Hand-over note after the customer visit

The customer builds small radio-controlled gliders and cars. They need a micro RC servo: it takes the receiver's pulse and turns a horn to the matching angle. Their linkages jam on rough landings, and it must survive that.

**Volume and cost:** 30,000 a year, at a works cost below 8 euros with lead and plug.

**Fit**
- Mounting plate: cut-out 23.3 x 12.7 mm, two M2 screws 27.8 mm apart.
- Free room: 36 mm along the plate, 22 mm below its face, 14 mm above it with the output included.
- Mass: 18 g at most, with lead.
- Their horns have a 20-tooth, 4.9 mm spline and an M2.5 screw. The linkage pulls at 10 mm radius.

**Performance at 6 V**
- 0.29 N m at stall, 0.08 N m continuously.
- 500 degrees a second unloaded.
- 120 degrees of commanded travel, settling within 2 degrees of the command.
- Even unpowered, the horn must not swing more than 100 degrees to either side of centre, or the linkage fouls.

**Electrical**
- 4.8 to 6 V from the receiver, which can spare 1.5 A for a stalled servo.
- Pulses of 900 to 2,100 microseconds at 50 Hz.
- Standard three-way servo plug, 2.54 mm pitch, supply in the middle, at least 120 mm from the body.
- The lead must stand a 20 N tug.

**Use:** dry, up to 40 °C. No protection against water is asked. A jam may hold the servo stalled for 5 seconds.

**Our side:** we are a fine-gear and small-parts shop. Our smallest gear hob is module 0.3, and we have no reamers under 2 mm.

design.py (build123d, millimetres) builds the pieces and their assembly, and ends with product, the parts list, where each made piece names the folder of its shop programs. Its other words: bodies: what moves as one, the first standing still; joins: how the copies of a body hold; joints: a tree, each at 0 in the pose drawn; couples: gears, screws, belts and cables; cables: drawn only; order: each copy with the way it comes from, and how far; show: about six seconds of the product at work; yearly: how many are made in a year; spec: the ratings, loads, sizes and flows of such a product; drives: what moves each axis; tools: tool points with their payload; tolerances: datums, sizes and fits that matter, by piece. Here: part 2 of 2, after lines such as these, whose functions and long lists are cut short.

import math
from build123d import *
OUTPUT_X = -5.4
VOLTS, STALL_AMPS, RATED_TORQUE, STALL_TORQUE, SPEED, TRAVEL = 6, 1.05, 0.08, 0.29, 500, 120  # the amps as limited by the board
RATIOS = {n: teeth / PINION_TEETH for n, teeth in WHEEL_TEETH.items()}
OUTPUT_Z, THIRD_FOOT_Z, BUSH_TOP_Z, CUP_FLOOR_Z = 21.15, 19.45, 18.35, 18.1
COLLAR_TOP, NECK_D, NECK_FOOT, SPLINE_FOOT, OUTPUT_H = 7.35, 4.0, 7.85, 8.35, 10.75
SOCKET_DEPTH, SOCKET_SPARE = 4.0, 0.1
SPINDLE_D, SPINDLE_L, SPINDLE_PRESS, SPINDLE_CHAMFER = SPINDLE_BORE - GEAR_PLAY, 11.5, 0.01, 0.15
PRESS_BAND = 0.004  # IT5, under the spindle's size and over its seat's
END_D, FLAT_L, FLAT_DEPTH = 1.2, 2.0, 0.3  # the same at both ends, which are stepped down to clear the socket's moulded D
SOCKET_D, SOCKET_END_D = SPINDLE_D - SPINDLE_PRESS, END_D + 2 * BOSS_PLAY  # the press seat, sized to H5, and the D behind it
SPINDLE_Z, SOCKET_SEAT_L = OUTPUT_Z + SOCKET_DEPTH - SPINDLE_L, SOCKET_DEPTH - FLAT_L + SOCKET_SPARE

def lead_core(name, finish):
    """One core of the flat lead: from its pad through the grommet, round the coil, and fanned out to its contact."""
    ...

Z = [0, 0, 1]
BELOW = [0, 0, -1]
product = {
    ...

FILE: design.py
    "couples": [
        {"follows": "gear 3", "drive": "output", "ratio": -RATIOS[4], "between": ["Third pinion-1", "Output gear-1"]},
        {"follows": "gear 2", "drive": "gear 3", "ratio": -RATIOS[3], "between": ["Second pinion-1", "Third wheel-1"]},
        {"follows": "gear 1", "drive": "gear 2", "ratio": -RATIOS[2], "between": ["First pinion-1", "Second wheel-1"]},
        {"follows": "rotor", "drive": "gear 1", "ratio": -RATIOS[1], "between": ["Motor pinion-1", "First wheel-1"]},
    ],
    "drives": [{"joint": "output", "by": ["Motor-1", "Motor rotor-1"], "rated": RATED_TORQUE, "peak": STALL_TORQUE, "speed": SPEED, "brake": False}],
    "tools": [{"on": "Output gear-1", "at": [OUTPUT_X, 0, OUTPUT_Z + OUTPUT_H], "payload_kg": 0.8}],
    # Rails: 4.8 to 6 V from the receiver by the red and brown cores (28 AWG), about 1.05 A at stall; 3.3 V, 4 mA, from the board's regulator U2.
    # Motor: H-bridge Q1 to Q4 (5 A), by its two tags; Q5 and Q6 drive the high sides and lock them out against the low ones.
    # Current limit: U1 reads the shunt R2, 0.1 ohm, in the bridge's return, and limits the motor in stalls and reversals.
    # Potentiometer: 3.3 V, ground and the controller's ADC, by its three legs.
    # Command: the orange core, through R1 to the controller U1. There is no brake or stop button: pulling the plug cuts the drive.
    "cables": [lead_core("signal", "#f08a1c plastic"), lead_core("supply", "#e0283c plastic"), lead_core("ground", "#5a3028 plastic")],
    "order": [
        {"put": ["Middle case-1"]},
        {"put": ["Output bush-1", "Gear pin-1"], "from": Z, "travel": 12},
        {"group": "motor", "steps": [{"put": ["Motor-1", "Motor rotor-1"]}, {"put": ["Motor pinion-1"], "from": Z, "travel": 5},
                                     {"put": ["Insulating pad-1"], "from": BELOW, "travel": 6}]},
        # Motor, potentiometer and lead each fit the board one way only. They are soldered in a jig and tried before any is glued into the case.
        # The lead comes with its grommet moulded on, which is set against the board's edge, and with its plug, which is listed last
        {"group": "electrics", "steps": [{"put": ["Control board-1"]}, {"put": ["@motor"], "from": Z, "travel": 6},
                                         {"put": ["Potentiometer-1", "Potentiometer shaft-1"], "from": Z, "travel": 6},
                                         {"put": ["Grommet-1"], "from": [-1, 0, 0], "travel": 6}]},
        {"put": ["@electrics"], "from": BELOW, "travel": 20},
        {"group": "gear 1", "steps": [{"put": ["First pinion-1"]}, {"put": ["First wheel-1"], "from": BELOW, "travel": 4}]},
        {"put": ["@gear 1"], "from": Z, "travel": 12},
        {"group": "gear 2", "steps": [{"put": ["Second pinion-1"]}, {"put": ["Second wheel-1"], "from": BELOW, "travel": 4}]},
        {"put": ["@gear 2"], "from": Z, "travel": 12},
        {"group": "gear 3", "steps": [{"put": ["Third pinion-1"]}, {"put": ["Third wheel-1"], "from": BELOW, "travel": 4}]},
        {"put": ["@gear 3"], "from": Z, "travel": 12},
        {"group": "output", "steps": [{"put": ["Output gear-1"]}, {"put": ["Output spindle-1"], "from": BELOW, "travel": 6}]},
        # The potentiometer is centred by a 1.5 ms pulse; the spindle's one flat then lets the output in only with its lug midway between the stops.
        {"put": ["@output"], "from": Z, "travel": 14},
        # The bearing is pressed into the loose cover by its outer ring, and slips over the output as the cover goes on.
        {"group": "cover", "steps": [{"put": ["Gear cover-1"]}, {"put": ["Bearing inner ring-1", "Bearing outer ring-1"], "from": BELOW, "travel": 12}]},
        {"put": ["@cover"], "from": Z, "travel": 18},
        {"put": ["Base-1"], "from": BELOW, "travel": 8},
        {"put": [f"Case screw-{k}" for k in range(1, 5)], "from": BELOW, "travel": 24},
        {"put": ["Label-1"], "from": Z, "travel": 10},
        {"put": ["Plug housing-1", "Plug contact-1", "Plug contact-2", "Plug contact-3"], "from": Z, "travel": 10},
    ],
    "show": [{"move": {"output": 60}, "seconds": 1.2}, {"move": {"output": -60}, "seconds": 2}, {"move": {"output": 30}, "seconds": 1.2},
             {"move": {"output": -30}, "seconds": 1}, {"move": {"output": 0}, "seconds": 0.6}],
    "tolerances": {"Output gear": {"features": [{"at": [0, 0, SOCKET_SEAT_L / 2], "d": SOCKET_D, "size": [0, PRESS_BAND]},
                                                {"at": [0, 0, SOCKET_DEPTH - FLAT_L / 2], "d": SOCKET_END_D, "size": "JS10"}]},
                   "Output spindle": {"features": [{"at": [0, 0, SPINDLE_L / 2], "d": SPINDLE_D, "size": [-PRESS_BAND, 0]}]}},
    "spec": {"grams": 15.5, "volts": VOLTS, "watts": round(VOLTS * STALL_AMPS, 1),
             "loads": [{"joint": "output", "newton_metres": STALL_TORQUE},
                       {"on": "Output gear-1", "newtons": 29, "way": [0, 1, 0], "at": [OUTPUT_X, 0, OUTPUT_Z + OUTPUT_H - 1]}]},
}
